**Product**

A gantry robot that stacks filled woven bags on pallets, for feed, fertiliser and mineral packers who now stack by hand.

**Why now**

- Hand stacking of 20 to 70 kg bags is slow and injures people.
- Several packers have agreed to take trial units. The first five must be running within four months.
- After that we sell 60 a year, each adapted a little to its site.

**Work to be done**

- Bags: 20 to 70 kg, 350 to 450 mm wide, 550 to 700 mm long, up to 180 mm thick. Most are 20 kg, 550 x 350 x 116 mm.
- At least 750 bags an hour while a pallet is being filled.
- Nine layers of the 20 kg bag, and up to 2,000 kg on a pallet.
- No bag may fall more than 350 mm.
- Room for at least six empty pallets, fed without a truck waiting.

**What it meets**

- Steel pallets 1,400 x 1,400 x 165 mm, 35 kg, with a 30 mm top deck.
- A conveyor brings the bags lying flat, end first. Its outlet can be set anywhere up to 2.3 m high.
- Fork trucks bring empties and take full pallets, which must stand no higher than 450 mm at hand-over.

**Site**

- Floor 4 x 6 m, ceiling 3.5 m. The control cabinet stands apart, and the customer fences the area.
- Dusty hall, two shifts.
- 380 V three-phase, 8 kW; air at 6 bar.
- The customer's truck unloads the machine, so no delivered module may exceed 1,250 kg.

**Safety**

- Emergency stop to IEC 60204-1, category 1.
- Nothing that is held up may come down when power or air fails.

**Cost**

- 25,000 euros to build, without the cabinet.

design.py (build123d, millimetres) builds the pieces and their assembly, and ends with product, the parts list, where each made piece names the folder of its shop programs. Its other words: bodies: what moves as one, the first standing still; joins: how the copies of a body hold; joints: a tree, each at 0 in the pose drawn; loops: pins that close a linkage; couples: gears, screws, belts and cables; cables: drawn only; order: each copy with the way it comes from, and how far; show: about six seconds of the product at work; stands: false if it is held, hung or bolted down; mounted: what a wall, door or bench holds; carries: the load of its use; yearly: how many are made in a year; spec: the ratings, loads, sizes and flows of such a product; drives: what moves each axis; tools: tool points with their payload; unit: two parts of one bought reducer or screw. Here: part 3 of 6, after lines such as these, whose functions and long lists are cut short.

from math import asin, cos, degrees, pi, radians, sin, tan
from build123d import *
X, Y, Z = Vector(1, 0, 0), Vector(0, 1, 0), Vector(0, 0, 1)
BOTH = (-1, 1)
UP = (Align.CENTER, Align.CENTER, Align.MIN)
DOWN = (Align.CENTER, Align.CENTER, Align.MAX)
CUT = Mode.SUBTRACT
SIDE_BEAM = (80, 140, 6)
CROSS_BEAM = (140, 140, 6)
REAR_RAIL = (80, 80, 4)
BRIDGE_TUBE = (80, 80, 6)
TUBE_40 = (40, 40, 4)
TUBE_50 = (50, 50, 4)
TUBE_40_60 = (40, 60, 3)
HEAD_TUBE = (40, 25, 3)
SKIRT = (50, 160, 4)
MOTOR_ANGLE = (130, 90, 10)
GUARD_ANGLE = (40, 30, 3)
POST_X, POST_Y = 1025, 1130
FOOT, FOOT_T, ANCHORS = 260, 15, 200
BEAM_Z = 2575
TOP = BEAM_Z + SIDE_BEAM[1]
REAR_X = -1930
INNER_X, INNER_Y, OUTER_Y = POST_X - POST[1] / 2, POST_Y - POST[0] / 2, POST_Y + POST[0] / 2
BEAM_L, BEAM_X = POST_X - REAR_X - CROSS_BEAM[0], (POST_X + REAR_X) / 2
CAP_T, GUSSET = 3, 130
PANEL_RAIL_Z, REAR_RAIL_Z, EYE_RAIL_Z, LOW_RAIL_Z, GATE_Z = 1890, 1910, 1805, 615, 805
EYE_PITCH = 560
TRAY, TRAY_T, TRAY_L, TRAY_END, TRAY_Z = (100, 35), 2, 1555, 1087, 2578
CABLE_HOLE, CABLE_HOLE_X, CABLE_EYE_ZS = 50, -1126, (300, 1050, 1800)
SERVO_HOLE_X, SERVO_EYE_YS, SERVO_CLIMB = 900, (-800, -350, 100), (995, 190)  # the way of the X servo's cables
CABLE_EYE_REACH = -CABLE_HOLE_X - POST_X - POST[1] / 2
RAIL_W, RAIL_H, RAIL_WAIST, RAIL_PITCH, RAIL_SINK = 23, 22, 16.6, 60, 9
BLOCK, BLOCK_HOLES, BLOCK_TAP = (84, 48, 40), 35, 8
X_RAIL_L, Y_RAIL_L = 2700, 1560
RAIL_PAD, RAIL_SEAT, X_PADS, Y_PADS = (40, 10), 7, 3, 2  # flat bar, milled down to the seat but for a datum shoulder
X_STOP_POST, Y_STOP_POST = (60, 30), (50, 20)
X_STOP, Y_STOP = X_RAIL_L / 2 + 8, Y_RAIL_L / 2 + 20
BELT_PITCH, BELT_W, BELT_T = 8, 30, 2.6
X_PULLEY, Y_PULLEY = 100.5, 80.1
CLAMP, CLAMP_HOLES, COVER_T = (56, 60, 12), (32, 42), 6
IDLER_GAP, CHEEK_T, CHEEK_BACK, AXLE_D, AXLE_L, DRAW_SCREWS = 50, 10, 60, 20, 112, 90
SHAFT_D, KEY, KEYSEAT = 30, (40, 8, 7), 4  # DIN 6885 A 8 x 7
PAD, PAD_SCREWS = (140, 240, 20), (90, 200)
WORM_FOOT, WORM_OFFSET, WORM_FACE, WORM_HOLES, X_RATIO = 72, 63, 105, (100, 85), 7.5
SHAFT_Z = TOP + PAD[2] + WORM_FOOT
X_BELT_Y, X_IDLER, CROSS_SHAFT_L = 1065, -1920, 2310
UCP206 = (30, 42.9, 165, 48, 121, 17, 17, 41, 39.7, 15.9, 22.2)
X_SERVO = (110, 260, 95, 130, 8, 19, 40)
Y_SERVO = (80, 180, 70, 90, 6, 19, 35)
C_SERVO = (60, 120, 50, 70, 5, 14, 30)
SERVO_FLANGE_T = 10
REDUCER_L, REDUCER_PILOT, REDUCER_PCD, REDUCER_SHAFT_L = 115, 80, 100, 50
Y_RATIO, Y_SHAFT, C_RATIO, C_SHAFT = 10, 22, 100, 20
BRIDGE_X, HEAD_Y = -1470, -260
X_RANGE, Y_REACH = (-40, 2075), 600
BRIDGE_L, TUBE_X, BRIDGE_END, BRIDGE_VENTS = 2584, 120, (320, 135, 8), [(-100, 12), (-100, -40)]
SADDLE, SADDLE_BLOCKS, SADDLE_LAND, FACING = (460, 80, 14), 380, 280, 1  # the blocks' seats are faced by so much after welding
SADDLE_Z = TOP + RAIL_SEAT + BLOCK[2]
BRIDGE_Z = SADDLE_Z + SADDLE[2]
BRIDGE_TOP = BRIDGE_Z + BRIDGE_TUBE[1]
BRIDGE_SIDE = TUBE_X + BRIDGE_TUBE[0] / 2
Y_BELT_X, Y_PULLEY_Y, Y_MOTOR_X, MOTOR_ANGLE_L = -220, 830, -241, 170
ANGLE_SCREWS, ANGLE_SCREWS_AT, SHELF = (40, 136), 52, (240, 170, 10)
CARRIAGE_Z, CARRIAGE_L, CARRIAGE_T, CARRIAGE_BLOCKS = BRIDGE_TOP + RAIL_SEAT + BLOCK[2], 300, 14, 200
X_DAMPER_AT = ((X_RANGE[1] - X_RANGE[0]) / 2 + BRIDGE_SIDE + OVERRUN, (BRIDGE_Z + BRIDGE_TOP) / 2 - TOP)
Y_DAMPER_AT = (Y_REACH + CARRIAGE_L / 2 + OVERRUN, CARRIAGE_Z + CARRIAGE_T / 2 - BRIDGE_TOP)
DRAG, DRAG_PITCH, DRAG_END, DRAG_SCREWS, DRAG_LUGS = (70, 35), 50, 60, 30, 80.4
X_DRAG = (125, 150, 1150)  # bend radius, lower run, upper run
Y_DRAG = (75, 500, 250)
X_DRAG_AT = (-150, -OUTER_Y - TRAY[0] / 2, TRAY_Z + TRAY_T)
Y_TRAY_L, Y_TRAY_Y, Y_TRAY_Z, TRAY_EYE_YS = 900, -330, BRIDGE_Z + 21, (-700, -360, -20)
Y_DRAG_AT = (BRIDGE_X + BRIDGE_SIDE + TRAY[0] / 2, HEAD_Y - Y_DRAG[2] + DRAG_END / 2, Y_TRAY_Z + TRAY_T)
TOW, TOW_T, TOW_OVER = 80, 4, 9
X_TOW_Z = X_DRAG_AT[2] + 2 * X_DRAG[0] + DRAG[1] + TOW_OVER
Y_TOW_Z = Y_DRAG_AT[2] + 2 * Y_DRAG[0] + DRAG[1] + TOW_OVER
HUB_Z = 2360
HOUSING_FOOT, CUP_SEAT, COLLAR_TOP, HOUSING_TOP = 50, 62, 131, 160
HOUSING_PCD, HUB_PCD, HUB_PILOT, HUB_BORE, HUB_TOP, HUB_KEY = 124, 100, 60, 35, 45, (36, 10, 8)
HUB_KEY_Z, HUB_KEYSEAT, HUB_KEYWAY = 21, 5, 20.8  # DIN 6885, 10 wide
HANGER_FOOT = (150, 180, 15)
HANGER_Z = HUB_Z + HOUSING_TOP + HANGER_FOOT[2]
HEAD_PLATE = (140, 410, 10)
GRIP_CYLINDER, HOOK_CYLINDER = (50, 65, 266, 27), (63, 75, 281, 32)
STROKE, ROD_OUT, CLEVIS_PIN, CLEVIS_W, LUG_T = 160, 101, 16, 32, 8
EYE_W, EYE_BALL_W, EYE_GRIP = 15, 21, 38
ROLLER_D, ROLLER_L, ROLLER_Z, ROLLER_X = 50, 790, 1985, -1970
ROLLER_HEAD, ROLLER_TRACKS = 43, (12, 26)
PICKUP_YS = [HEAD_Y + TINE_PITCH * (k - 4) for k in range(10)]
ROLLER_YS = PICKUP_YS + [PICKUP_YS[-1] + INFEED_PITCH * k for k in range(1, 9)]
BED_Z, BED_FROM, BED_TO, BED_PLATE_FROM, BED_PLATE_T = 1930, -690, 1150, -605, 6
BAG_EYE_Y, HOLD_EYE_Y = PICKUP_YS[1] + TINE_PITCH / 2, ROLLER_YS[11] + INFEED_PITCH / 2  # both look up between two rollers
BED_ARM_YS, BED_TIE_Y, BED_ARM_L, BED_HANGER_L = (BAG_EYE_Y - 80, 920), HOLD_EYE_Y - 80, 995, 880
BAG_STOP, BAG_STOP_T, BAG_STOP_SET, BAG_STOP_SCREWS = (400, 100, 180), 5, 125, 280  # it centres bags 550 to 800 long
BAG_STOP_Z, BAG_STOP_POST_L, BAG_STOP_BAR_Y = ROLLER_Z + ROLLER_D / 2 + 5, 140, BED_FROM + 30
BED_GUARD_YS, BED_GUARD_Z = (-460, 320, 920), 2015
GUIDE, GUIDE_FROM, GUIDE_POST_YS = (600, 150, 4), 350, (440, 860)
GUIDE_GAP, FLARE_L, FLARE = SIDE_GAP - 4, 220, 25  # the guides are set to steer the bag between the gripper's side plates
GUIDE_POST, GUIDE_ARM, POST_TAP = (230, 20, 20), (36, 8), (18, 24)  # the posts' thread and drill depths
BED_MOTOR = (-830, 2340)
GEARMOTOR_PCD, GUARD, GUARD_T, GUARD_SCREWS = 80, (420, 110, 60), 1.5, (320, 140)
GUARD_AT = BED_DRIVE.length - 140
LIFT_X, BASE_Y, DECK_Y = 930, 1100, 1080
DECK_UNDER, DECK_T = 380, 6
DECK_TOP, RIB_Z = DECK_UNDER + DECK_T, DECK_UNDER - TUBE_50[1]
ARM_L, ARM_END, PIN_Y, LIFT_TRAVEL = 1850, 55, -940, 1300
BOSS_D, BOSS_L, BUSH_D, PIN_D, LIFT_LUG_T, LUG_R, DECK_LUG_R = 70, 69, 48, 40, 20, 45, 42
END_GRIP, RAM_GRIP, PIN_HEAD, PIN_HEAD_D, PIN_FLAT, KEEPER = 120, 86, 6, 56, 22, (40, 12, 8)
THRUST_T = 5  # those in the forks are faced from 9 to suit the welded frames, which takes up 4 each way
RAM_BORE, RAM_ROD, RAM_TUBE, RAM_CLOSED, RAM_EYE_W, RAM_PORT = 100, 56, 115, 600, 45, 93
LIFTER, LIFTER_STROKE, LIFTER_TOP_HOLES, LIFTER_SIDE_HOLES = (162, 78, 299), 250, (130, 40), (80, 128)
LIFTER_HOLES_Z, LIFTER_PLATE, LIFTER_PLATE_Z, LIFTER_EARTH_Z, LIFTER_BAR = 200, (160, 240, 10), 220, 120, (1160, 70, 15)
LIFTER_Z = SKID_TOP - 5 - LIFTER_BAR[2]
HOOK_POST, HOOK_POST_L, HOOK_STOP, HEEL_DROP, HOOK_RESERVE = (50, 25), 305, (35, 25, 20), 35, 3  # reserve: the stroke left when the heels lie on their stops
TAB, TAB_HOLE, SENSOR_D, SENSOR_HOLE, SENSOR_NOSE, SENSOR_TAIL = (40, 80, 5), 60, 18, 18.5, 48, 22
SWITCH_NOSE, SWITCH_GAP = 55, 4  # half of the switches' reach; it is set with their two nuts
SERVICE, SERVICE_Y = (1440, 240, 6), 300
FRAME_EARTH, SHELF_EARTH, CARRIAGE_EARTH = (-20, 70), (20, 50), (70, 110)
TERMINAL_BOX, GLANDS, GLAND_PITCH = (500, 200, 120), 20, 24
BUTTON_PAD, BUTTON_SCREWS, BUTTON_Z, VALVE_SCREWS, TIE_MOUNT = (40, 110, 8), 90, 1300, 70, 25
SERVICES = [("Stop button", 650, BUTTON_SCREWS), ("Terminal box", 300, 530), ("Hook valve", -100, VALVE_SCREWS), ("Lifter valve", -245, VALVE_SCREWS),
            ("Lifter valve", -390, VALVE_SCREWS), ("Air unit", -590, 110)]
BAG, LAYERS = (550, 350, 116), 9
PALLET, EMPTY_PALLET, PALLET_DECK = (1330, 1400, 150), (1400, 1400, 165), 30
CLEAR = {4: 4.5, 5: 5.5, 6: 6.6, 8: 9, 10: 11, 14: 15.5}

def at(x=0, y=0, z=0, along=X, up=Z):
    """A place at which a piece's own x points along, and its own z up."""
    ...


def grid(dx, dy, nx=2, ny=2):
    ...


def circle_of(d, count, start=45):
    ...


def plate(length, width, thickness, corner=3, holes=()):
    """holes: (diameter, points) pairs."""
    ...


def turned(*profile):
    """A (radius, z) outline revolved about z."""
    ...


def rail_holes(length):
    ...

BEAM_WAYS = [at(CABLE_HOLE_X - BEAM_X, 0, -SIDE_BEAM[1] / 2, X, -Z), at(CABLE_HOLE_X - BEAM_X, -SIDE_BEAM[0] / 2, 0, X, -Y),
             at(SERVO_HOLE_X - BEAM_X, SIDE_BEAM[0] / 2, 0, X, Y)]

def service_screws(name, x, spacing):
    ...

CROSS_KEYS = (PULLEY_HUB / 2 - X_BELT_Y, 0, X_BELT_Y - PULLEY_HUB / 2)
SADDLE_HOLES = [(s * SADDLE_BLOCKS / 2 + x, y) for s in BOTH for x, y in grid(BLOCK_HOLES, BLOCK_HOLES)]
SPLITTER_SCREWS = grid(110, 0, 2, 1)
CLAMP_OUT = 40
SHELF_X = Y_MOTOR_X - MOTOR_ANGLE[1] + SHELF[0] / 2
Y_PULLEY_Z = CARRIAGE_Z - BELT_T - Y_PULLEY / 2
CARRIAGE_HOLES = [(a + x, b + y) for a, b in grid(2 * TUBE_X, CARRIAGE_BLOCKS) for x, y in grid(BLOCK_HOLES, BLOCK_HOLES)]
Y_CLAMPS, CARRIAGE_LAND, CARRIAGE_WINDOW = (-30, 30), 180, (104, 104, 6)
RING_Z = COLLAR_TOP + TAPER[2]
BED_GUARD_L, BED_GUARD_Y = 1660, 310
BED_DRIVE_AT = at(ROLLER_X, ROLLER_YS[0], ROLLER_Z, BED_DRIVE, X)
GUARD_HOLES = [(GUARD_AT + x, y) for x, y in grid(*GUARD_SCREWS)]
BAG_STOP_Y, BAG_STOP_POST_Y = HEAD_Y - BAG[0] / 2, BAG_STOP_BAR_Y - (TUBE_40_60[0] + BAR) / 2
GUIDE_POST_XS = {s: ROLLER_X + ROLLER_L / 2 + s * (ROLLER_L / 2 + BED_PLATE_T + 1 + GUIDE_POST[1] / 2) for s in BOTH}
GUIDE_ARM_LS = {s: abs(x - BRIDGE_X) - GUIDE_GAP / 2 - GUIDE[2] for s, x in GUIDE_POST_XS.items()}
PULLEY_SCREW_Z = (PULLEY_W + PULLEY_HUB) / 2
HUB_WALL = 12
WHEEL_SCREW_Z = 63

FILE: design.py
def drag_chain(size):
    """It lies on z = 0 and bends up about the y axis; both runs point to -x."""
    r, lower, upper = size
    width, high = DRAG
    mid, links = high / 2 + r, round(pi * r / DRAG_PITCH)

    def spots(shift):
        return [*[Pos(-DRAG_PITCH * (k + shift), mid - r) for k in range(1, lower // DRAG_PITCH)],
                *[Pos(0, mid) * Rot(0, 0, 180 * (k - shift) / links) * Pos(0, -r) for k in range(1, links + 1)],
                *[Pos(-DRAG_PITCH * (k - shift), mid + r) * Rot(0, 0, 180) for k in range(1, upper // DRAG_PITCH)]]

    with BuildPart() as chain:
        with BuildSketch(Plane.XZ.offset(width / 2 - 6), Plane.XZ.offset(-width / 2)):
            with Locations((0, mid)):
                Circle(r + high / 2)
                Circle(r - high / 2, mode=CUT)
                Rectangle(2 * mid, 3 * mid, align=(Align.MAX, Align.CENTER), mode=CUT)
            for length, z in ((lower, 0), (upper, 2 * r)):
                with Locations((0, z)):
                    Rectangle(length, high, align=(Align.MAX, Align.MIN))
            with Locations(*spots(0)):
                Circle(6, mode=CUT)  # pivots
                Polygon((0, 9), (5, 20), (-5, 20), align=None, mode=CUT)  # gaps between the links
        extrude(amount=6)
        with BuildSketch(Plane.XZ):
            with Locations(*spots(0.5)), GridLocations(1, high - 6, 1, 2):
                Rectangle(22, 4)  # cross bars
            with Locations((-upper, 2 * mid - 3)):
                Rectangle(DRAG_END, TOW_OVER + 3, align=Align.MIN)  # towed end
        extrude(amount=width / 2 - 6, both=True)
        with Locations((DRAG_END / 2 - upper, 0, 2 * mid + TOW_OVER)), GridLocations(DRAG_SCREWS, DRAG_SCREWS, 2, 2):
            Hole(3, TOW_OVER + 3)
    return chain.part


def make_drag_chain_lug():
    with BuildPart() as lug:
        Box(DRAG_END, 10, DRAG[1] - 3, align=UP)
        with GridLocations(DRAG_SCREWS, 1, 2, 1):
            Hole(2.5, 18)
    return lug.part


def air_barrel(size):
    """The rear eye's pin lies along z at the origin; the rod points to +x, the ports to +y."""
    bore, cap, body, eye = size
    with BuildPart() as barrel:
        with BuildSketch(Plane.YZ.offset(eye), Plane.YZ.offset(eye + body - 33)):
            RectangleRounded(cap, cap, 7)
        extrude(amount=33)
        with BuildSketch(Plane.YZ.offset(eye + 33)):
            RectangleRounded(cap - 4, cap - 4, 10)
            with PolarLocations(cap / 2 - 2, 4):
                Rectangle(5, 6, mode=CUT)
        extrude(amount=body - 66)
        with BuildSketch():
            Circle(eye - 7)
            Rectangle(eye, 36, align=(Align.MIN, Align.CENTER))
        extrude(amount=EYE_W / 2, both=True)
        Cylinder(11, EYE_BALL_W)  # the ball
        Hole(CLEVIS_PIN / 2)
        with Locations(*[at(x, cap / 2, 0, X, Y) for x in (eye + 16, eye + body - 16)]):
            Cylinder(8, 18, align=UP)  # G1/4 pilot check valves with flow controls
        with Locations(at(eye + body, 0, 0, Y, X)):
            Cylinder(20, 26, align=UP)
            Hole(10.05, 34)
        with Locations(at(eye + body / 2, 0, 0, Y, X)):
            Hole(bore / 2, body / 2 - 33)
    return barrel.part


def air_rod(size):
    """The fork's pin lies along z at the origin."""
    bore, _, body, _ = size
    with BuildPart() as rod:
        with Locations(at(33 - ROD_OUT - body, 0, 0, Y, X)):
            Cylinder(bore / 2 - 0.05, body - 66 - STROKE, align=UP)
            Cylinder(10, body + ROD_OUT - 90, align=UP)
        with Locations((-22, 0, 0)):
            Box(84, CLEVIS_W, CLEVIS_W)
        Box(72, CLEVIS_W, CLEVIS_W / 2, mode=CUT)
        Hole(CLEVIS_PIN / 2)
    return rod.part


LIFTER_RODS, LIFTER_PORTS, LIFTER_NECK, LIFTER_TABLE_T = 124, (-45, -310), 28, 16
LIFTER_PISTON = LIFTER_NECK + (LIFTER[2] + LIFTER_STROKE) / 2


def make_stack_lifter():  # z = 0 is the top of its table, drawn in
    length, width, high = LIFTER
    with BuildPart() as body:
        with Locations((0, 0, -LIFTER_NECK - high / 2)):
            Box(length, width, high)
            Cylinder(31.5, LIFTER_STROKE + 25, mode=CUT)
            Cylinder(10.05, high, align=UP, mode=CUT)
            with Locations((length / 2, 0, 0)):
                Box(5, 6, high, mode=CUT)  # slot for the reed switches
        with GridLocations(LIFTER_RODS, 1, 2, 1):
            Hole(12.55)
        with Locations(*[at(0, s * width / 2, LIFTER_HOLES_Z - LIFTER_Z, X, Y) for s in BOTH]), GridLocations(*LIFTER_SIDE_HOLES, 2, 2):
            Hole(5, 20)
        with Locations(*[at(-length / 2, 0, z, Y, -X) for z in LIFTER_PORTS]):
            Cylinder(8, 18, align=UP)  # G1/4 pilot check valves with flow controls
    return body.part


def make_stack_lifter_table():
    with BuildPart() as table:
        Box(LIFTER[0] - 4, LIFTER[1] - 8, LIFTER_TABLE_T, align=DOWN)
        with GridLocations(*LIFTER_TOP_HOLES, 2, 2):
            Hole(5)
        with GridLocations(LIFTER_RODS, 1, 2, 1):
            Cylinder(12.5, LIFTER_STROKE + 118, align=DOWN)
        Cylinder(10, LIFTER_PISTON, align=DOWN)
        with Locations((0, 0, -LIFTER_PISTON)):
            Cylinder(31.45, 25)
    return table.part


def make_reed_switch():  # it lies in a barrel's slot and reports the piston
    with BuildPart() as switch:
        Box(28, 6, 6, align=(Align.CENTER, Align.MIN, Align.CENTER))
    return switch.part


def ram_eye(way, neck):
    with BuildPart() as eye:
        Cylinder(40, RAM_EYE_W)
        with Locations((way * neck / 2, 0, 0)):
            Box(neck, 60, RAM_EYE_W)
        Hole(PIN_D / 2 + 0.05)
    return eye.part


def make_ram_barrel():
    """The rear eye's pin lies along z at the origin."""
    with BuildPart() as barrel:
        with Locations(at(along=Y, up=X)):
            add(turned((0, 54), (RAM_TUBE / 2 - 3, 54), (RAM_TUBE / 2, 57), (RAM_TUBE / 2, 531), (RAM_TUBE / 2 - 3, 534), (RAM_ROD / 2 + 0.05, 534),
                (RAM_ROD / 2 + 0.05, 469), (RAM_BORE / 2, 469), (RAM_BORE / 2, 89), (0, 89)))
        add(ram_eye(1, 56))
        with Locations((RAM_PORT, 0, RAM_BORE / 2 + 2)):
            Cylinder(14, 30, align=UP)  # G3/8 port with the hose-burst valve
        with Locations((RAM_PORT, 0, RAM_BORE / 2 + 15)):
            Hole(3, 20)
    return barrel.part


def make_ram_rod():
    with BuildPart() as rod:
        with Locations(at(89 - RAM_CLOSED, 0, 0, Y, X)):
            Cylinder(RAM_BORE / 2 - 0.05, 80, align=UP)
            Cylinder(RAM_ROD / 2, RAM_CLOSED - 89 - 62, align=UP)
        add(ram_eye(-1, 64))
    return rod.part


def make_power_pack():
    with BuildPart() as pack:
        add(plate(400, 620, 8, 10, [(13.5, grid(340, 570))]))
        Box(400, 520, 300, align=UP)  # tank
        with Locations((0, 0, 8)):
            Box(394, 514, 284, align=UP, mode=CUT)
        with Locations((0, 110, 300)):
            add(turned((0, -150), (45, -150), (45, 0), (125, 0), (125, 15), (90, 25), (110, 50), (110, 300), (90, 335), (0, 335)))  # gear pump and motor
            with Locations((125, 0, 170)):
                Box(60, 110, 110)
        with Locations((100, -150, 300)):
            Box(110, 110, 90, align=UP)  # check, relief and lowering valves
            Cylinder(22, 160, align=UP)
        with Locations((-110, -170, 300)):
            Cylinder(35, 60, align=UP)  # filler and filter
            Cylinder(4, 130, mode=CUT)  # breather
    return pack.part


def sensor(nose):
    r = SENSOR_D / 2
    return turned((0, -nose), (r - 1, -nose), (r - 1, 4 - nose), (r, 4 - nose), (r, SENSOR_TAIL - 11), (6, SENSOR_TAIL - 11), (6, SENSOR_TAIL), (0, SENSOR_TAIL))


def make_terminal_box():
    w, h, d = TERMINAL_BOX
    with BuildPart() as box:
        add(plate(w + 56, h - 20, 4, 6, [(CLEAR[6], grid(SERVICES[1][2], 160))]))
        add(plate(w, h, d, 8))
        with Locations((0, 0, 4)):
            Box(w - 4, h - 4, d - 6, align=UP, mode=CUT)
            with GridLocations(GLAND_PITCH, 1, GLANDS, 1):
                Box(GLAND_PITCH - 3, 50, 48, align=UP)  # groups of four two-tier terminals
        with Locations(*[at(0, s * h / 2, 40, X, s * Y) for s in BOTH]), GridLocations(GLAND_PITCH, 1, GLANDS, 1):
            Cylinder(11, 20, align=UP)
            Cylinder(7, 42, mode=CUT)
        with Locations((0, 50, d)), GridLocations(64, 1, 7, 1):
            Box(43, 60, 28, align=UP)  # a keyed socket for each motor
        with Locations((-160, -45, d)), GridLocations(55, 1, 3, 1):
            Cylinder(13, 25, align=UP)  # screened M23 encoder sockets
        with Locations((30, -45, d)):
            Box(120, 43, 28, align=UP)  # sensors and valves
        with Locations((170, -45, d)):
            Box(73, 43, 28, align=UP)  # stop circuit
    return box.part


def make_air_unit():
    with BuildPart() as unit:
        add(plate(60, 130, 4, 4, [(CLEAR[6], grid(0, SERVICES[-1][2], 1))]))
        Box(120, 50, 80, align=UP)
        with Locations(*[at(x, -25, 55, X, -Y) for x in (-34, 34)]):
            Cylinder(21, 110, align=UP)  # filter and oiler bowls
        with Locations(at(-34, 25, 55, X, Y)):
            Cylinder(18, 50, align=UP)  # regulator
        with Locations((-34, 0, 80)):
            Cylinder(21, 20, align=UP)  # gauge
        with Locations(at(-60, 0, 55, Y, -X)):
            Box(40, 40, 40, align=UP)  # shut-off valve, which vents the machine
            Cylinder(6, 70, align=UP)  # plug for the shop's air
        with Locations((80, 0, 0)):
            Box(40, 50, 80, align=UP)  # dump and soft-start valve
            with Locations((0, 25, 40)):
                Box(30, 70, 30)  # its coil and plug
    return unit.part


def make_air_valve():
    with BuildPart() as valve:
        add(plate(40, 86, 4, 4, [(CLEAR[6], grid(0, VALVE_SCREWS, 1))]))
        Box(70, 44, 40, align=UP)
        with Locations((-50, 0, 6)):
            Box(30, 28, 44, align=UP)  # a coil, with the plug for both
        with Locations((50, 0, 6)):
            Box(30, 28, 30, align=UP)  # the other coil
    return valve.part


def make_stop_button():
    with BuildPart() as button:
        add(plate(40, 108, 4, 4, [(CLEAR[6], grid(0, BUTTON_SCREWS, 1))]))
        add(plate(68, 68, 55, 6))
        add(turned((0, 55), (14, 55), (14, 72), (20, 72), (20, 80), (12, 86), (0, 86)))
    return button.part


def make_splitter():
    with BuildPart() as box:
        add(plate(126, 40, 4, 4, [(CLEAR[6], SPLITTER_SCREWS)]))
        Box(92, 40, 24, align=UP)
        with GridLocations(18, 1, 5, 1):
            Cylinder(7, 36, align=UP)  # M12 sockets
    return box.part


# ---------------------------------------------------------------- what it stacks


def make_bag():
    length, width, high = BAG
    with BuildPart() as bag:
        with BuildSketch(Plane.YZ):
            with Locations((0, high / 2)):
                RectangleRounded(width, high, 50)
        extrude(amount=length / 2 - 80, both=True)
        for s in BOTH:
            for x, w, h in ((80, width, high), (30, width - 12, 0.74 * high), (0, width - 30, 0.3 * high)):
                with BuildSketch(Plane.YZ.offset(s * (length / 2 - x))):
                    with Locations((0, high / 2)):
                        RectangleRounded(w, h, 50 * h / high)
            loft()
    return bag.part


def make_pallet():
    w, length, high = PALLET
    with BuildPart() as pallet:
        for z, gaps in ((0, 3), (high - PALLET_DECK, 9)):
            with BuildSketch(Plane.XY.offset(z)):
                Rectangle(w, length)
                with GridLocations((w - 40) / gaps, 1, gaps, 1):
                    Rectangle((w - 40) / gaps - 40, length - 80, mode=CUT)
            extrude(amount=PALLET_DECK)
        with GridLocations((w - 40) / 3, (length - 40) / 3, 4, 4):
            Box(40, 40, high, align=UP)
    return pallet.part


def make_empty_pallet():
    w, length, high = EMPTY_PALLET
    with BuildPart() as pallet:
        with BuildSketch():
            RectangleRounded(w, length, 90)
            with GridLocations(610, 610, 2, 2):
                Rectangle(440, 440, mode=CUT)
        extrude(amount=20)
        with BuildSketch(Plane.XY.offset(20)):
            with GridLocations(w - 230, length - 230, 2, 2):
                RectangleRounded(210, 210, 80)
            with Locations(*[Pos(x, y) * Rot(0, 0, a) for (x, y), a in zip(grid(w - 180, length - 180), (180, 90, 270, 0))]), PolarLocations(80, 6, 0, 90, endpoint=True):
                Rectangle(10, 8, mode=CUT)  # ribs round the corners
            with GridLocations(w - 140, 1, 2, 1):
                Rectangle(120, 120)
            with GridLocations(1, length / 2 - 70, 1, 3):
                Rectangle(120, 120)
        extrude(amount=high - 20 - PALLET_DECK)
        with BuildSketch(Plane.XY.offset(high - PALLET_DECK)):
            RectangleRounded(w, length, 90)
            with GridLocations(190, 1, 4, 1):
                Rectangle(60, length - 280, mode=CUT)
        extrude(amount=PALLET_DECK)
    return pallet.part


# ---------------------------------------------------------------- where each copy stands, in the order of assembly

PLACES, BODIES, JOINS, JOINTS, LOOPS = {}, {"frame": []}, [], [], []


class Bench:
    """A subassembly: its steps, the body that its copies belong to, and the place that they are measured from."""

    def __init__(self, name, body, base=Location(), steps=None):
        self.name, self.body, self.base, self.steps = name, body, base, [] if steps is None else steps

    def part(self, place=Location(), body=None):
        """The same subassembly, measured from another place or on another body."""
        return Bench(self.name, body or self.body, self.base * place, self.steps)

    def aside(self, name, place=Location(), body=None):
        return Bench(name, body or self.body, self.base * place)

    def point(self, *xyz):
        return [round(v, 4) for v in (self.base * Pos(*xyz)).position]

    def way(self, vector):
        return [round(v, 6) for v in (self.base * Pos(vector)).position - self.base.position]

    def copy(self, piece, place, body=None):
        PLACES.setdefault(piece, []).append(self.base * place)
        BODIES.setdefault(body or self.body, []).append(name := f"{piece}-{len(PLACES[piece])}")
        return name

    def step(self, names, way, travel=150):
        """way: a direction, a list of moves, or the word for what is laid in place."""
        if isinstance(way, str):
            words = {"in_place": way}
        elif isinstance(way, list):
            words = {"path": [self.way(move) for move in way]}
        else:
            words = {"from": self.way(way), "travel": travel}
        self.steps.append({"put": names, **(words if any("put" in s for s in self.steps) else {})})
        return names

    def put(self, piece, place, way=None, travel=150, body=None):
        """With no way given, a piece comes in along its own z."""
        return self.step([self.copy(piece, place, body)], Plane(place).z_dir if way is None else way, travel)[0]

    def join(self, how, piece, place, way, *others, travel=150):
        name = self.put(piece, place, way, travel)
        JOINS.extend([name, other, how] for other in others)
        return name

    def weld(self, *words, **more):  # MAG fillet welds, with a leg of the thinner wall and 8 at most
        return self.join("weld", *words, **more)

    def several(self, piece, place, points, travel=60):
        return self.step([self.copy(piece, place * Pos(*p)) for p in points], Plane(place).z_dir, travel)

    def unit(self, way, travel, *parts):
        return self.step([self.copy(*part) for part in parts], way, travel)

    def mount(self, other, way, travel):
        self.steps.append({"group": other.name, "steps": other.steps})
        self.step(["@" + other.name], way, travel)

    def joint(self, name, kind, on, moves, point, axis, span=None, **words):
        JOINTS.append({"name": name, "type": kind, "on": on, "moves": moves, "at": self.point(*point), "axis": self.way(axis), **({"range": list(span)} if span else {}),
            **words})

    def loop(self, first, second, point, axis, **words):
        LOOPS.append({"between": [first, second], "at": self.point(*point), "axis": self.way(axis), **words})


ORIGIN, HERE, OVER = (0, 0, 0), Location(), at(up=-Z)
REEDS = {"Grip": "Reed switch", "Hook": "Hook reed switch"}
GUIDES = {"X": (X_RAIL_L, X_PADS, X_STOP, X_STOP_POST, X_DAMPER_AT), "Y": (Y_RAIL_L, Y_PADS, Y_STOP, Y_STOP_POST, Y_DAMPER_AT)}


def weld_guide_seat(bench, axis, tube):
    length, pads, stop, post, _ = GUIDES[axis]
    for x, y in grid(length / pads, 0, pads, 1):
        bench.weld(f"{axis} rail pad", Pos(x, y), Z, tube)
    for s in BOTH:
        bench.weld(f"{axis} stop post", at(s * (stop + post[1] / 2), along=Z, up=X), Z, tube)


def fit_guide(bench, axis, blocks, body):
    """A rail along x, pushed against its shoulder, with two blocks and two shock absorbers; the blocks are rolled aside for the screws under them."""
    length, _, stop, _, (tip, height) = GUIDES[axis]
    _, *runners = bench.unit(Z, 150, (f"{axis} rail", Pos(0, 0, RAIL_SEAT)), *[(f"{axis} guide block", Pos(x, 0, RAIL_SEAT), body) for x in blocks])
    for covered in (False, True):
        holes = [p for p in rail_holes(length) if any(abs(p[0] - x) < BLOCK[0] / 2 + 6 for x in blocks) == covered]
        bench.several("Screw M6x20", Pos(0, 0, RAIL_SEAT + RAIL_H - RAIL_SINK), holes)
    bench.steps[-1]["aside"] = {runner: bench.way(100 * X) for runner in runners}
    for s in BOTH:
        bench.put(f"{axis} shock absorber", at(s * tip, 0, height, Y, -s * X), travel=110)
        bench.put(f"{axis} absorber nut", at(s * stop, 0, height, Y, -s * X))


def weld_idler_fork(bench, axis, host, on_host):
    back = bench.weld(f"{axis} idler back", at(-CHEEK_BACK - CHEEK_T, along=Y, up=X), Z, host)
    for y in (-IDLER_GAP / 2, IDLER_GAP / 2 + CHEEK_T):
        bench.weld(f"{axis} idler cheek", at(0, y, 0, X, -Y), Z, back, *[host] * on_host)
    return back


def fit_idler(bench, axis, name):
    pulley, _ = bench.unit(Z, 150, (f"{axis} idler", at(up=Y), name), (f"{axis} idler core", at(up=Y)))
    bench.put("Idler axle", at(up=Y))
    bench.several("Nut M8", at(-CHEEK_BACK, along=Y, up=X), grid(DRAW_SCREWS, 0, 2, 1), 20)
    bench.several("Bolt M8x90", at(-CHEEK_BACK - CHEEK_T, along=Y, up=-X), grid(DRAW_SCREWS, 0, 2, 1), 95)
    bench.joint(name, "hinge", bench.body, name, ORIGIN, Y)
    return pulley


def ring_place(size):
    return at(0, 0, size[1], X, -Y)


def slide_on_block(bench, size, place, body, way, travel=150):
    name = f"Pillow block {size[0]}"
    bench.unit(way, travel, (name, place), (name + " ring", place * ring_place(size), body))


def bolt_block(bench, size, place, screw, travel=90):
    washer, thick = ("Washer M14", 2.5) if size is UCP206 else ("Washer M10", 2)
    bench.several(washer, place * Pos(0, 0, size[6]), grid(size[4], 0, 2, 1), travel)
    bench.several(screw, place * Pos(0, 0, size[6] + thick), grid(size[4], 0, 2, 1), travel)


def lock_block(bench, size, place, body):
    bench.put("Set screw M6x6", place * ring_place(size) * at(size[0] / 2 + 6, 0, size[10] - 4, Y, X), travel=20, body=body)


def lock_hub(bench, place, bore, z):
    bench.put("Set screw M6x12", place * at(0, bore / 2 + HUB_WALL, z, X, Y), travel=30)


def fit_pin(bench, piece, d, grip, place):
    bench.put(piece, place, travel=grip + 20)
    bench.put(f"Circlip {d}", place * Pos(0, 0, -grip - 0.55) * OVER, travel=12)


def fit_nipple(bench, place):
    bench.put("Grease nipple", place * Pos(0, 0, PIN_HEAD), travel=15)


def fit_end_pin(bench, place, way):
    """A washer is slipped in on each side of the boss first."""
    bench.unit(way, 85, *[("Fork washer", place * Pos(0, 0, -z)) for z in (LIFT_LUG_T + THRUST_T, END_GRIP - LIFT_LUG_T)])
    fit_pin(bench, "End pin", PIN_D, END_GRIP, place)
    fit_nipple(bench, place)


def weld_keeper(bench, pin, lug):
    bench.weld("Pin keeper", pin * at(PIN_FLAT + 0.3 + KEEPER[1] / 2, 0, KEEPER[2] / 2, Y), None, lug, travel=20)


def fit_earth(bench, place):  # on a spot that is kept free of paint
    bench.put("Earth lug", place, travel=20)
    bench.put("Screw M6x8", place * Pos(0, 0, 1), travel=20)


def fit_sensor(bench, piece, place, hole=TAB_HOLE, wall=TAB[2]):
    bench.put(piece, place * Pos(0, hole), travel=60)
    bench.put("Sensor nut", place * Pos(0, hole, TAB[2]), travel=30)
    bench.put("Sensor nut", place * Pos(0, hole, TAB[2] - wall) * OVER, travel=50)


def fit_servo(bench, axis, size, place):
    bench.unit(Plane(place).z_dir, 100, (f"{axis} servo", place), (f"{axis} servo rotor", place, f"{axis} rotor"))
    bench.several(f"Screw M{size[4]}x{25 if size[4] == 8 else 20}", place * Pos(0, 0, SERVO_FLANGE_T), circle_of(size[3], 4))
    bench.part(place).joint(f"{axis} rotor", "hinge", bench.body, f"{axis} rotor", ORIGIN, Z)


def fit_air_cylinder(bench, kind, name, foot, tip, side, way):
    """A cylinder between two pins along y, with a reed switch for each end of its stroke; foot is on the bench's body, tip on the one named."""
    (_, cap, length, eye), reserve = (GRIP_CYLINDER, 0) if kind == "Grip" else (HOOK_CYLINDER, HOOK_RESERVE)
    along = (Vector(tip) - Vector(foot)).normalized()
    barrel, rod = (at(*point, along, along.cross(side)) for point in (foot, tip))
    reeds = [(REEDS[kind], barrel * at(eye + (length + s * STROKE) / 2, cap / 2 - 4.5, 0, s * X, s * Z), f"{name} barrel") for s in BOTH]
    parts = bench.unit(way, 250, (f"{kind} cylinder", barrel, f"{name} barrel"), (f"{kind} cylinder rod", rod, f"{name} rod"), *reeds)[:2]
    for piece, grip, point, body in (("Rear eye pin", EYE_GRIP, foot, bench.body), ("Clevis pin", CLEVIS_W, tip, name)):
        fit_pin(bench.part(body=body), piece, CLEVIS_PIN, grip, at(*point, X, Y) * Pos(0, 0, grip / 2))
    bench.joint(f"{name} barrel", "hinge", bench.body, f"{name} barrel", foot, Y)
    bench.joint(f"{name} rod", "slide", f"{name} barrel", f"{name} rod", tip, along, (reserve - STROKE, reserve))
    bench.loop(f"{name} rod", name, tip, Y)
    return parts


def weld_cylinder_lugs(bench, kind, foot, host):
    for y in (EYE_GRIP / 2, LUG_T - EYE_GRIP / 2):
        bench.weld(f"{kind} cylinder lug", Pos(0, y) * at(*foot, X, -Y), Z, host)


def fit_stop_button(bench, pad):
    bench.put("Stop button", pad * Pos(0, 0, BUTTON_PAD[2]), travel=60)
    bench.several("Screw M6x10", pad * Pos(0, 0, BUTTON_PAD[2] + 4), grid(0, BUTTON_SCREWS, 1))


def fit_drag_chain(bench, axis, size, body, way):
    anchor = DRAG_END / 2 - size[1]
    bench.unit(way, 150, (f"{axis} drag chain", HERE, body), *[(f"{axis} drag chain lug", Pos(anchor, s * DRAG_LUGS / 2)) for s in BOTH])
    bench.several("Screw M5x16", Pos(anchor, 0, -TRAY_T) * OVER, grid(DRAG_SCREWS, DRAG_LUGS))


# Screws, set screws and nuts go in with medium-strength threadlocker; earth screws, draw screws and switch nuts go in dry.
machine = Bench("machine", "frame")

# The welded frame
frame, posts = machine.aside("frame weldment"), {}
feet = frame.unit(Z, 150, *[("Foot plate", Pos(x, y)) for x, y in grid(2 * POST_X, 2 * POST_Y)])
for foot, (sx, sy) in zip(feet, grid(2, 2)):
    posts[sx, sy] = frame.weld("Corner post" if sx > sy else "Post", at(sx * POST_X, sy * POST_Y, (BEAM_Z + FOOT_T) / 2, Z, -sx * X), Z, foot)
BEAM_MID, REAR_FACE = (BEAM_Z + TOP) / 2, -INNER_X - 10
top_frame = frame.aside("top frame")  # it goes under a portal mill for its rail seats before it is set on the posts
front_beam = top_frame.put("Front beam", at(POST_X, 0, BEAM_MID, Y))
side_beams = {s: top_frame.weld(piece, at(BEAM_X, s * POST_Y, BEAM_MID), Z, front_beam) for s, piece in zip(BOTH, ("Cable beam", "Side beam"))}
rear_beam = top_frame.weld("Rear beam", at(REAR_X, 0, BEAM_MID, Y), -X, *side_beams.values())

for s in BOTH:
    weld_guide_seat(top_frame.part(Pos(BEAM_X, s * POST_Y, TOP)), "X", side_beams[s])
    JOINS.extend([[front_beam, posts[1, s], "weld"], [side_beams[s], posts[-1, s], "weld"]])
frame.mount(top_frame, Z, 150)
for s in BOTH:
    for x, beam in ((POST_X, front_beam), (REAR_X, rear_beam)):
        frame.weld("Beam cap", at(x, s * (OUTER_Y - CAP_T), BEAM_MID, -s * X, s * Y), None, beam)
    frame.weld("Panel rail", at(0, s * POST_Y, PANEL_RAIL_Z), s * Y, posts[-1, s], posts[1, s])
    for sx in BOTH:
        frame.weld("Gusset", at(sx * INNER_X, s * (INNER_Y + 16) + 3 * sx, BEAM_Z, -sx * X, -sx * Y), -Z, posts[sx, s], side_beams[s])
    frame.weld("Gusset", at(POST_X - 3 * s, s * INNER_Y, BEAM_Z, -s * Y, s * X), -Z, posts[1, s], front_beam)
    frame.weld("Riser", at(POST_X, s * POST_Y, TOP), Z, front_beam)
    weld_idler_fork(frame.part(Pos(X_IDLER, s * X_BELT_Y, SHAFT_Z)), "X", rear_beam, True)
rear_rail, _, low_rail = [frame.weld(piece, at(REAR_FACE - section[1] / 2, 0, z, Y, -X), X, posts[-1, -1], posts[-1, 1])
                                 for piece, section, z in (("Rear rail", REAR_RAIL, REAR_RAIL_Z), ("Eye rail", TUBE_40, EYE_RAIL_Z), ("Low rail", TUBE_50, LOW_RAIL_Z))]
frame.weld("Gate rail", at(0, POST_Y + 5, GATE_Z), Y, posts[-1, 1], posts[1, 1])
SERVICE_AT = at(REAR_FACE - TUBE_50[1], SERVICE_Y, LOW_RAIL_Z, -Y, -X)
frame.weld("Service plate", SERVICE_AT, None, low_rail)
BUTTON_PADS = [at(POST_X - 25, y, BUTTON_Z, -X, Y) for y in (-INNER_Y, OUTER_Y)]  # on both sides of the fork truck's opening
for s, place in zip(BOTH, BUTTON_PADS):
    frame.weld("Button pad", place, None, posts[1, s])
cable_ways, SERVO_EYE_X = [(Pos(BEAM_X, -POST_Y, BEAM_MID) * way, side_beams[-1]) for way in BEAM_WAYS], INNER_X - CABLE_EYE_REACH
for y in SERVO_EYE_YS:
    place = at(SERVO_EYE_X, y, BEAM_MID, X, Y)
    cable_ways.append((place * Pos(0, 0, SIDE_BEAM[2]), frame.weld("Cable eye", place, -X, front_beam)))
for z in CABLE_EYE_ZS:
    cable_ways.append((Pos(CABLE_HOLE_X, -POST_Y, z + SIDE_BEAM[2]), frame.weld("Cable eye", Pos(CABLE_HOLE_X, -POST_Y, z), -X, posts[-1, -1])))
front_tray = frame.weld("Front tray", at(TRAY_END - TRAY_L / 2, X_DRAG_AT[1], TRAY_Z), -Y, side_beams[-1])
frame.weld("Rear tray", at(TRAY_END - 1.5 * TRAY_L, X_DRAG_AT[1], TRAY_Z), -Y, side_beams[-1])
frame.weld("Tray end", at(TRAY_END, X_DRAG_AT[1], TRAY_Z + TRAY[1] / 2, Y, X), None, front_tray)

# The roller bed's frame hangs from the rear beam and the rear rail
BED_BACK, BED_FRONT = REAR_X - CROSS_BEAM[0] / 2, ROLLER_X + ROLLER_L
BED_UNDER = BED_Z - 2 * TUBE_40_60[1]
bed_arms = []
for y in BED_ARM_YS:
    hanger = frame.weld("Bed hanger", at(BED_BACK - TUBE_40[0] / 2, y, BED_UNDER + BED_HANGER_L / 2, Z, X), -X, rear_beam)
    bed_arms.append(frame.weld("Bed arm", at(BED_BACK + BED_ARM_L / 2, y, BED_UNDER + TUBE_40_60[1] / 2), Y, hanger, rear_rail, travel=100))
bed_rails = [frame.weld("Bed rail", at(x, (BED_FROM + BED_TO) / 2, BED_Z - TUBE_40_60[1] / 2, Y), Z, *bed_arms) for x in (ROLLER_X - 10, BED_FRONT + 10)]
stop_bar, bed_tie = (frame.weld(piece, at(ROLLER_X + ROLLER_L / 2, y, BED_Z - TUBE_40_60[1] / 2), Z, *bed_rails)
                     for piece, y in (("Bag stop bar", BAG_STOP_BAR_Y), ("Bed tie", BED_TIE_Y)))
frame.weld("Bed plate", at(ROLLER_X - BED_PLATE_T, 0, BED_Z, Y, X), Z, bed_rails[0])
frame.weld("Finger plate", at(BED_FRONT, 0, BED_Z, Y, X), Z, bed_rails[1])
frame.weld("Bed motor plate", at(ROLLER_X - 10, 0, BED_Z, Y, X), Z, bed_rails[0], travel=100)
BAG_STOP_POSTS = [(BRIDGE_X + x, BAG_STOP_POST_Y) for x, _ in grid(BAG_STOP_SCREWS, 0, 2, 1)]
for x, y in BAG_STOP_POSTS:
    frame.weld("Bag stop post", at(x, y, BAG_STOP_Z - BAG_STOP_POST_L / 2, Z, X), -Y, stop_bar)
for s, x in GUIDE_POST_XS.items():
    for y in GUIDE_POST_YS:
        frame.weld("Guide post", at(x, y, BED_Z + GUIDE_POST[0] / 2, Z, X), Z, bed_rails[s > 0])

SWITCH_BACK = SWITCH_NOSE + SWITCH_GAP
X_SWITCHES = [at(x, OUTER_Y, SADDLE_Z - SWITCH_BACK, -X, -Z) for x in (BRIDGE_X + X_RANGE[0] - BRIDGE_SIDE, BRIDGE_X + BRIDGE_SIDE, BRIDGE_X + X_RANGE[1] + BRIDGE_SIDE)]
LIFT_LEVELS = {"down": (1, DECK_UNDER - SKIRT[1] + 10), "slow": (-1, 640), "up": (1, DECK_TOP + LIFT_TRAVEL - 10)}  # the post's side, and the height
LIFT_SWITCHES = {name: at(-INNER_X, s * (DECK_Y + SWITCH_BACK), z, s * Z, s * Y) for name, (s, z) in LIFT_LEVELS.items()}
BAG_EYE, HOLD_EYE = (at(BRIDGE_X, y - TAB_HOLE, z - 15, -X, -Z) for y, z in ((BAG_EYE_Y, BED_Z - TUBE_40_60[1]), (HOLD_EYE_Y, BED_Z - 15)))
STACK_EYES = [at(REAR_FACE - TUBE_40[1] + TAB[2], s * EYE_PITCH / 2, EYE_RAIL_Z, Y, -X) for s in BOTH]
for place, host in [*[(p, side_beams[1]) for p in X_SWITCHES], *[(LIFT_SWITCHES[name], posts[-1, s]) for name, (s, _) in LIFT_LEVELS.items()],
                    (BAG_EYE, bed_arms[0]), (HOLD_EYE, bed_tie)]:
    frame.weld("Sensor tab", place, Plane(place).y_dir, host)
machine.mount(frame, Z, 0)

for place in X_SWITCHES + list(LIFT_SWITCHES.values()):
    fit_sensor(machine, "Proximity switch", place)
for place in (BAG_EYE, HOLD_EYE):
    fit_sensor(machine, "Photo eye", place)
for place in STACK_EYES:
    fit_sensor(machine, "Photo eye", place, 0, TUBE_40[1])
services = machine.part(SERVICE_AT * Pos(0, 0, SERVICE[2]))
for piece, x, spacing in SERVICES:
    services.put(piece, Pos(x, 0))
    services.several("Screw M6x10", Pos(0, 0, 4), service_screws(piece, x, spacing))
for place in BUTTON_PADS:
    fit_stop_button(machine, place)
fit_earth(services, at(*FRAME_EARTH, 0, Y))
for place, wall in cable_ways:
    machine.join("snap", "Grommet", place, None, wall, travel=30)

# Rollers, each belted to the one before; the endless belts are hung over them as they go in, not threaded afterwards
# The ten of the pickup run from the gearmotor, the eight of the infeed from their motor roller: a bag waits there, until the gripper is back
rollers, roller_belts = [], {}
for k, y in enumerate(ROLLER_YS, 1):
    place = at(ROLLER_X, y, ROLLER_Z, Y, X)
    piece, way, travel = ("Roller", Y, BED_TO + ROLLER_D - y) if k < len(ROLLER_YS) else ("Motor roller", Z, 100)
    rollers.append(machine.unit(way, travel, (piece, place, f"roller {k}"), (f"{piece} axle", place))[0])
    machine.joint(f"roller {k}", "hinge", "frame", f"roller {k}", (BRIDGE_X, y, ROLLER_Z), X)
machine.several("Screw M8x20", at(BED_FRONT + BED_PLATE_T, 0, ROLLER_Z, Y, X), [(y, 0) for y in ROLLER_YS[:-1]], 45)
machine.put("Nut M12", at(BED_FRONT + BED_PLATE_T, ROLLER_YS[-1], ROLLER_Z, Y, X), travel=30)
machine.several("Screw M8x20", at(ROLLER_X - BED_PLATE_T, 0, ROLLER_Z, Y, -X), [(y, 0) for y in ROLLER_YS])
bed_motor = machine.part(at(ROLLER_X - 10, *BED_MOTOR, Y, X))
bed_motor.unit(-Z, 150, ("Bed gearmotor", HERE), ("Bed gearmotor shaft", HERE, "bed drive"))
bed_motor.several("Screw M6x20", Pos(0, 0, 10), circle_of(GEARMOTOR_PCD, 4))
bed_motor.put("Bed pulley", Pos(0, 0, 10 + ROLLER_TRACKS[0]), body="bed drive")
lock_hub(bed_motor.part(body="bed drive"), Pos(0, 0, 10 + ROLLER_TRACKS[0]), 18, 16)
bed_motor.joint("bed drive", "hinge", "frame", "bed drive", ORIGIN, Z)
drive_belt = machine.put("Bed drive belt", BED_DRIVE_AT * Pos(0, 0, ROLLER_TRACKS[0]), "threaded")
for k, y in enumerate(ROLLER_YS[:-1], 1):
    if k != len(PICKUP_YS):
        roller_belts[k] = machine.put("Pickup belt" if k < len(PICKUP_YS) else "Infeed belt", at(ROLLER_X + ROLLER_TRACKS[k % 2], y, ROLLER_Z, Y, X), "threaded")
machine.put("Bed guard", at(ROLLER_X, BED_GUARD_Y, BED_GUARD_Z, -Y), X, 100)
machine.several("Screw M6x10", at(ROLLER_X + GUARD_ANGLE[2], 0, BED_GUARD_Z + 18, Y, X), [(y, 0) for y in BED_GUARD_YS])
guard = machine.aside("drive guard", BED_DRIVE_AT * Pos(GUARD_AT, 0))
guard.weld("Guard end", at(GUARD[0] / 2, 0, GUARD[2] / 2 + 0.75, Y, X), None, guard.put("Drive guard", HERE))
machine.mount(guard, X, 100)
machine.several("Screw M6x10", BED_DRIVE_AT * Pos(0, 0, GUARD_T), GUARD_HOLES)
machine.put("Bag stop", Pos(BRIDGE_X, BAG_STOP_Y, BAG_STOP_Z))
for piece, over in (("Washer M8", 0), ("Screw M8x20", 1.6)):
    machine.several(piece, Pos(0, 0, BAG_STOP_Z + BAG_STOP_T + over), BAG_STOP_POSTS)
for s, x in GUIDE_POST_XS.items():
    guide, top = machine.aside(f"{'front' if s > 0 else 'rear'} bag guide"), BED_Z + GUIDE_POST[0]
    sheet = guide.put("Bag guide", at(BRIDGE_X + s * GUIDE_GAP / 2, GUIDE_FROM, top + 15 - GUIDE[1] / 2, -s * Z, s * X))
    for y in GUIDE_POST_YS:
        guide.weld("Short guide arm" if s > 0 else "Long guide arm", at(x - s * GUIDE_ARM_LS[s], y, top, s * X), s * X, sheet)
    machine.mount(guide, [20 * Z, -60 * s * X, 1000 * Y], 0)
    for piece, over in (("Washer M8", 0), ("Screw M8x25", 1.6)):
        machine.several(piece, Pos(x, 0, top + GUIDE_ARM[1] + over), [(0, y) for y in GUIDE_POST_YS])

# X drive and guides
x_idlers = [fit_idler(machine.part(Pos(X_IDLER, s * X_BELT_Y, SHAFT_Z)), "X", name) for s, name in zip(BOTH, ("X near idler", "X far idler"))]
x_drive = machine.aside("X drive", Pos(POST_X, 0, SHAFT_Z))
x_drive.unit(Z, 150, ("X gearbox", HERE), ("X worm", Pos(-WORM_OFFSET, 0), "X rotor"), ("X worm wheel", at(along=Z, up=Y), "cross shaft"))
x_drive.put("Gearbox pad", Pos(0, 0, -WORM_FOOT) * OVER)
x_drive.several("Screw M8x25", Pos(0, 0, 9 - WORM_FOOT - PAD[2]) * OVER, grid(*WORM_HOLES))
shaft_line = x_drive.part(body="cross shaft")
cross, KEY_Z = shaft_line.aside("cross shaft with its key"), SHAFT_D / 2 - KEYSEAT
cross.put("Cross shaft", at(along=Y))
cross.put("Key 8x7", at(0, 0, KEY_Z, Y))
x_drive.mount(cross, Y, CROSS_SHAFT_L / 2 + 100)
lock_hub(shaft_line, at(along=Z, up=Y), SHAFT_D, WHEEL_SCREW_Z)
blocks = [at(0, s * POST_Y, -UCP206[1], s * X) for s in BOTH]
for s, place in zip(BOTH, blocks):
    shaft_line.put("Key 8x7", at(0, CROSS_KEYS[s + 1], KEY_Z, Y))
    shaft_line.put("X pulley", at(0, s * X_BELT_Y, 0, Z, -s * Y), s * Y)
    lock_hub(shaft_line, at(0, s * X_BELT_Y, 0, Z, -s * Y), SHAFT_D, PULLEY_SCREW_Z)
    slide_on_block(x_drive, UCP206, place, "cross shaft", s * Y)
    lock_block(x_drive, UCP206, place, "cross shaft")
machine.mount(x_drive, Z, 200)
on_beam = machine.part(x_drive.base)
on_beam.several("Screw M6x30", Pos(0, 0, -WORM_FOOT), grid(*PAD_SCREWS))
for place in blocks:
    bolt_block(on_beam, UCP206, place, "Bolt M14x40")
fit_servo(on_beam, "X", X_SERVO, Pos(-WORM_OFFSET, 0, WORM_FACE))
shaft_line.joint("cross shaft", "hinge", "frame", "cross shaft", ORIGIN, Y)
for s in BOTH:
    fit_guide(machine.part(Pos(BEAM_X, s * POST_Y, TOP)), "X", [BRIDGE_X - BEAM_X + k * SADDLE_BLOCKS / 2 for k in BOTH], "bridge")

# The bridge
bridge = machine.aside("bridge", Pos(BRIDGE_X, 0), "bridge")
saddles = bridge.unit(Z, 150, *[("Saddle", at(0, s * POST_Y, SADDLE_Z, s * X)) for s in BOTH])
tubes = {s: bridge.weld("Bridge tube", at(s * TUBE_X, 0, (BRIDGE_Z + BRIDGE_TOP) / 2, Y), Z, *saddles) for s in BOTH}
X_CLAMP_Z = SHAFT_Z + X_PULLEY / 2 - CLAMP[2]
Y_SWITCHES = [at(TUBE_X - BRIDGE_TUBE[0] / 2, s * (Y_REACH + CARRIAGE_L / 2), CARRIAGE_Z - SWITCH_BACK, -Y, -Z) for s in BOTH]
for s, switch in zip(BOTH, Y_SWITCHES):
    bridge.weld("Bridge end", at(0, s * BRIDGE_L / 2, SADDLE_Z + BRIDGE_END[1] / 2, -s * X, s * Y), None, *tubes.values())
    weld_guide_seat(bridge.part(at(s * TUBE_X, 0, BRIDGE_TOP, Y)), "Y", tubes[s])
    bridge.weld("Bridge sensor tab", switch, Z, tubes[1])
    for sx in BOTH:
        bridge.weld("Belt bracket", at(sx * BRIDGE_SIDE, s * X_BELT_Y, X_CLAMP_Z, sx * Y, -Z), sx * X, tubes[sx])
bridge.weld("Motor shelf", Pos(SHELF_X, Y_PULLEY_Y, BRIDGE_Z - SHELF[2]), -Z, tubes[-1])
y_idler_end = bridge.part(at(Y_BELT_X, -Y_PULLEY_Y, Y_PULLEY_Z, Y))
y_idler_back = weld_idler_fork(y_idler_end, "Y", tubes[-1], False)
y_idler_end.weld("Idler gusset", at(-CHEEK_BACK - CHEEK_T, Y_BELT_X + BRIDGE_SIDE, -45, Y), Z, y_idler_back, tubes[-1])
bridge_tray = bridge.weld("Bridge tray", at(BRIDGE_SIDE + TRAY[0] / 2, Y_TRAY_Y, Y_TRAY_Z, Y), X, tubes[1])
TRAY_EYES = [at(BRIDGE_SIDE + TRAY[0] / 2, y, Y_TRAY_Z - CABLE_EYE_REACH, Z, Y) for y in TRAY_EYE_YS]
tray_eyes = [bridge.weld("Bridge cable eye", place, -Z, bridge_tray) for place in TRAY_EYES]
tow_post = bridge.weld("X tow post", at(TUBE_X, X_DRAG_AT[1], (BRIDGE_TOP + X_TOW_Z) / 2, Z, X), Z, tubes[1])
bridge.weld("X tow plate", Pos(TUBE_X + TOW / 2, X_DRAG_AT[1], X_TOW_Z), Z, tow_post)
for s, switch in zip(BOTH, Y_SWITCHES):
    fit_sensor(bridge, "Proximity switch", switch)
    fit_guide(bridge.part(at(s * TUBE_X, 0, BRIDGE_TOP, Y)), "Y", [HEAD_Y + k * CARRIAGE_BLOCKS / 2 for k in BOTH], "carriage")
for place, eye in zip(TRAY_EYES, tray_eyes):
    bridge.join("snap", "Grommet", place * Pos(0, 0, SIDE_BEAM[2]), None, eye, travel=30)
for s in BOTH:
    fit_earth(bridge, at(SHELF_X + SHELF_EARTH[0], Y_PULLEY_Y + s * SHELF_EARTH[1], BRIDGE_Z - SHELF[2], s * Y, -Z))
bridge.put("Sensor splitter", Pos(0, -POST_Y, BRIDGE_Z))
bridge.several("Screw M6x16", Pos(0, -POST_Y, BRIDGE_Z + 4), SPLITTER_SCREWS)
y_idler = fit_idler(y_idler_end, "Y", "Y idler")
Y_REDUCER_AT = at(Y_MOTOR_X - MOTOR_ANGLE[2], Y_PULLEY_Y, Y_PULLEY_Z, Z, -X)
Y_PULLEY_AT = at(Y_BELT_X, Y_PULLEY_Y, Y_PULLEY_Z, Z, -X)
y_drive = bridge.aside("Y gearmotor")
y_drive.put("Motor angle", at(Y_MOTOR_X, Y_PULLEY_Y, BRIDGE_Z, -Y, -X))
_, y_sun, _ = y_drive.unit(-X, 150, ("Y reducer", Y_REDUCER_AT), ("Y reducer sun", Y_REDUCER_AT, "Y rotor"), ("Y reducer carrier", Y_REDUCER_AT, "Y pulley"))
y_drive.several("Sunk screw M6x20", Y_REDUCER_AT * Pos(0, 0, -MOTOR_ANGLE[2]) * OVER, circle_of(REDUCER_PCD, 4))
y_drive.put("Y pulley", Y_PULLEY_AT, X, body="Y pulley")
lock_hub(y_drive.part(body="Y pulley"), Y_PULLEY_AT, Y_SHAFT, 0)
fit_servo(y_drive, "Y", Y_SERVO, Y_REDUCER_AT * Pos(0, 0, REDUCER_L))
bridge.mount(y_drive, Z, 200)
bridge.several("Screw M8x20", Pos(Y_MOTOR_X - ANGLE_SCREWS_AT, Y_PULLEY_Y, BRIDGE_Z + MOTOR_ANGLE[2]), grid(*ANGLE_SCREWS))
bridge.part(Y_PULLEY_AT).joint("Y pulley", "hinge", "bridge", "Y pulley", ORIGIN, Z)
bridge.put("Y belt", at(Y_BELT_X, -Y_PULLEY_Y, Y_PULLEY_Z, Y, X), "threaded")
fit_drag_chain(bridge.part(Pos(-BRIDGE_X, 0) * at(*Y_DRAG_AT, -Y)), "Y", Y_DRAG, "carriage", Z)

# The carriage with the turning drive
carriage = bridge.aside("carriage", Pos(0, HEAD_Y), "carriage")
carriage_plate = carriage.put("Carriage plate", Pos(0, 0, CARRIAGE_Z))
hanger = carriage.weld("Hanger", at(0, 0, (CARRIAGE_Z - FACING + HANGER_Z) / 2, Z, X), -Z, carriage_plate)
hanger_foot = carriage.weld("Hanger foot", Pos(0, 0, HANGER_Z) * OVER, None, hanger)
C_SWITCH, Y_TOW_X = Pos(0, HANGER_FOOT[1] / 2, HUB_Z + HOUSING_TOP), BRIDGE_SIDE + TRAY[0] / 2
carriage.weld("Head sensor tab", C_SWITCH, Y, hanger_foot)
tow_post = carriage.weld("Y tow post", at(Y_TOW_X - TOW, 0, (CARRIAGE_Z + CARRIAGE_T + Y_TOW_Z) / 2, Z, X), Z, carriage_plate)
carriage.weld("Y tow plate", Pos(Y_TOW_X - TOW / 2, 0, Y_TOW_Z), Z, tow_post)
c_drive = carriage.aside("C gearmotor", Pos(0, 0, HANGER_Z))
_, c_sun, _ = c_drive.unit(Z, 150, ("C reducer", HERE), ("C reducer sun", HERE, "C rotor"), ("C reducer carrier", HERE, "head"))
fit_servo(c_drive, "C", C_SERVO, Pos(0, 0, REDUCER_L))
carriage.mount(c_drive, Z, 550)
carriage.several("Screw M6x20", Pos(0, 0, HANGER_Z - 8) * OVER, circle_of(REDUCER_PCD, 4))
bearing = carriage.aside("turning bearing", Pos(0, 0, HUB_Z))
housing = bearing.put("Bearing housing", HERE)
bearing.join("press", "Lip seal", Pos(0, 0, HOUSING_FOOT + 2), -Z, housing)
bearing.put("Taper bearing cup", Pos(0, 0, CUP_SEAT))
spindle_set = bearing.aside("spindle with its cones", body="head")
spindle = spindle_set.put("Spindle", HERE)
spindle_set.join("press", "Taper bearing cone", Pos(0, 0, CUP_SEAT), -Z, spindle)
spindle_set.join("press", "Taper bearing cone", Pos(0, 0, RING_Z) * OVER, Z, spindle)
bearing.mount(spindle_set, Z, 200)
bearing.put("Taper bearing cup", Pos(0, 0, RING_Z) * OVER, Z)
bearing.put("Screw ring", Pos(0, 0, RING_Z))
bearing.put("Key 10x8", at(HUB_BORE / 2 - HUB_KEYSEAT, 0, HUB_KEY_Z, Z, X), body="head")
carriage.mount(bearing, -Z, 150)
carriage.several("Screw M8x25", Pos(0, 0, HUB_Z + HOUSING_TOP - 14) * OVER, circle_of(HOUSING_PCD, 6, 30))
carriage.put("Hub", Pos(0, 0, HUB_Z), -Z, body="head")
carriage.put("Lock nut", Pos(0, 0, HUB_Z - 5) * OVER, body="head")
fit_sensor(carriage, "Proximity switch", C_SWITCH)
fit_earth(carriage, at(*CARRIAGE_EARTH, CARRIAGE_Z + CARRIAGE_T, Y))
bridge.mount(carriage, Z, 700)
on_carriage = bridge.part(Pos(0, HEAD_Y), "carriage")
on_carriage.several("Screw M6x20", Pos(0, 0, CARRIAGE_Z + CARRIAGE_T), CARRIAGE_HOLES)
on_carriage.several("Screw M6x16", Pos(Y_TOW_X, 0, Y_TOW_Z + TOW_T), grid(DRAG_SCREWS, DRAG_SCREWS))
for y in Y_CLAMPS:
    place = at(Y_BELT_X, y, CARRIAGE_Z - BELT_T - CLAMP[2], Y)
    y_clamp = on_carriage.put("Belt clamp", place, -X)
    on_carriage.several("Screw M6x25", place * OVER, grid(*CLAMP_HOLES), 40)
machine.mount(bridge, [2 * Z, 80 * X, 600 * Z], 0)
fit_drag_chain(machine.part(Pos(X_DRAG_AT)), "X", X_DRAG, "bridge", [100 * X, 150 * Z])
on_bridge = machine.part(Pos(BRIDGE_X, 0), "bridge")
on_bridge.several("Screw M6x16", Pos(TUBE_X + TOW, X_DRAG_AT[1], X_TOW_Z + TOW_T), grid(DRAG_SCREWS, DRAG_SCREWS))
for s in BOTH:
    on_bridge.several("Screw M6x20", Pos(0, s * POST_Y, BRIDGE_Z), SADDLE_HOLES)
    machine.put("X belt", at(X_IDLER, s * X_BELT_Y, SHAFT_Z, X, Y), "threaded")
    for sx in BOTH:
        place = Pos(sx * (BRIDGE_SIDE + CLAMP_OUT), s * X_BELT_Y, X_CLAMP_Z)
        x_clamp = on_bridge.put("Belt clamp", place, -s * Y, 70)
        on_bridge.put("Clamp cover", place * Pos(0, 0, CLAMP[2] + BELT_T))
        on_bridge.several("Screw M6x30", place * Pos(0, 0, CLAMP[2] + BELT_T + COVER_T), grid(*CLAMP_HOLES))

# The gripper
HEAD_AT, HEAD_TUBE_Z = Pos(BRIDGE_X, HEAD_Y, HUB_Z), -HEAD_PLATE[2] - HEAD_TUBE[1] / 2
gripper = machine.aside("gripper", HEAD_AT, "head")
head_plate = gripper.put("Head plate", Pos(0, 0, -HEAD_PLATE[2]))
HALVES = {"front comb": gripper.part(), "rear comb": gripper.part(Rot(0, 0, 180))}
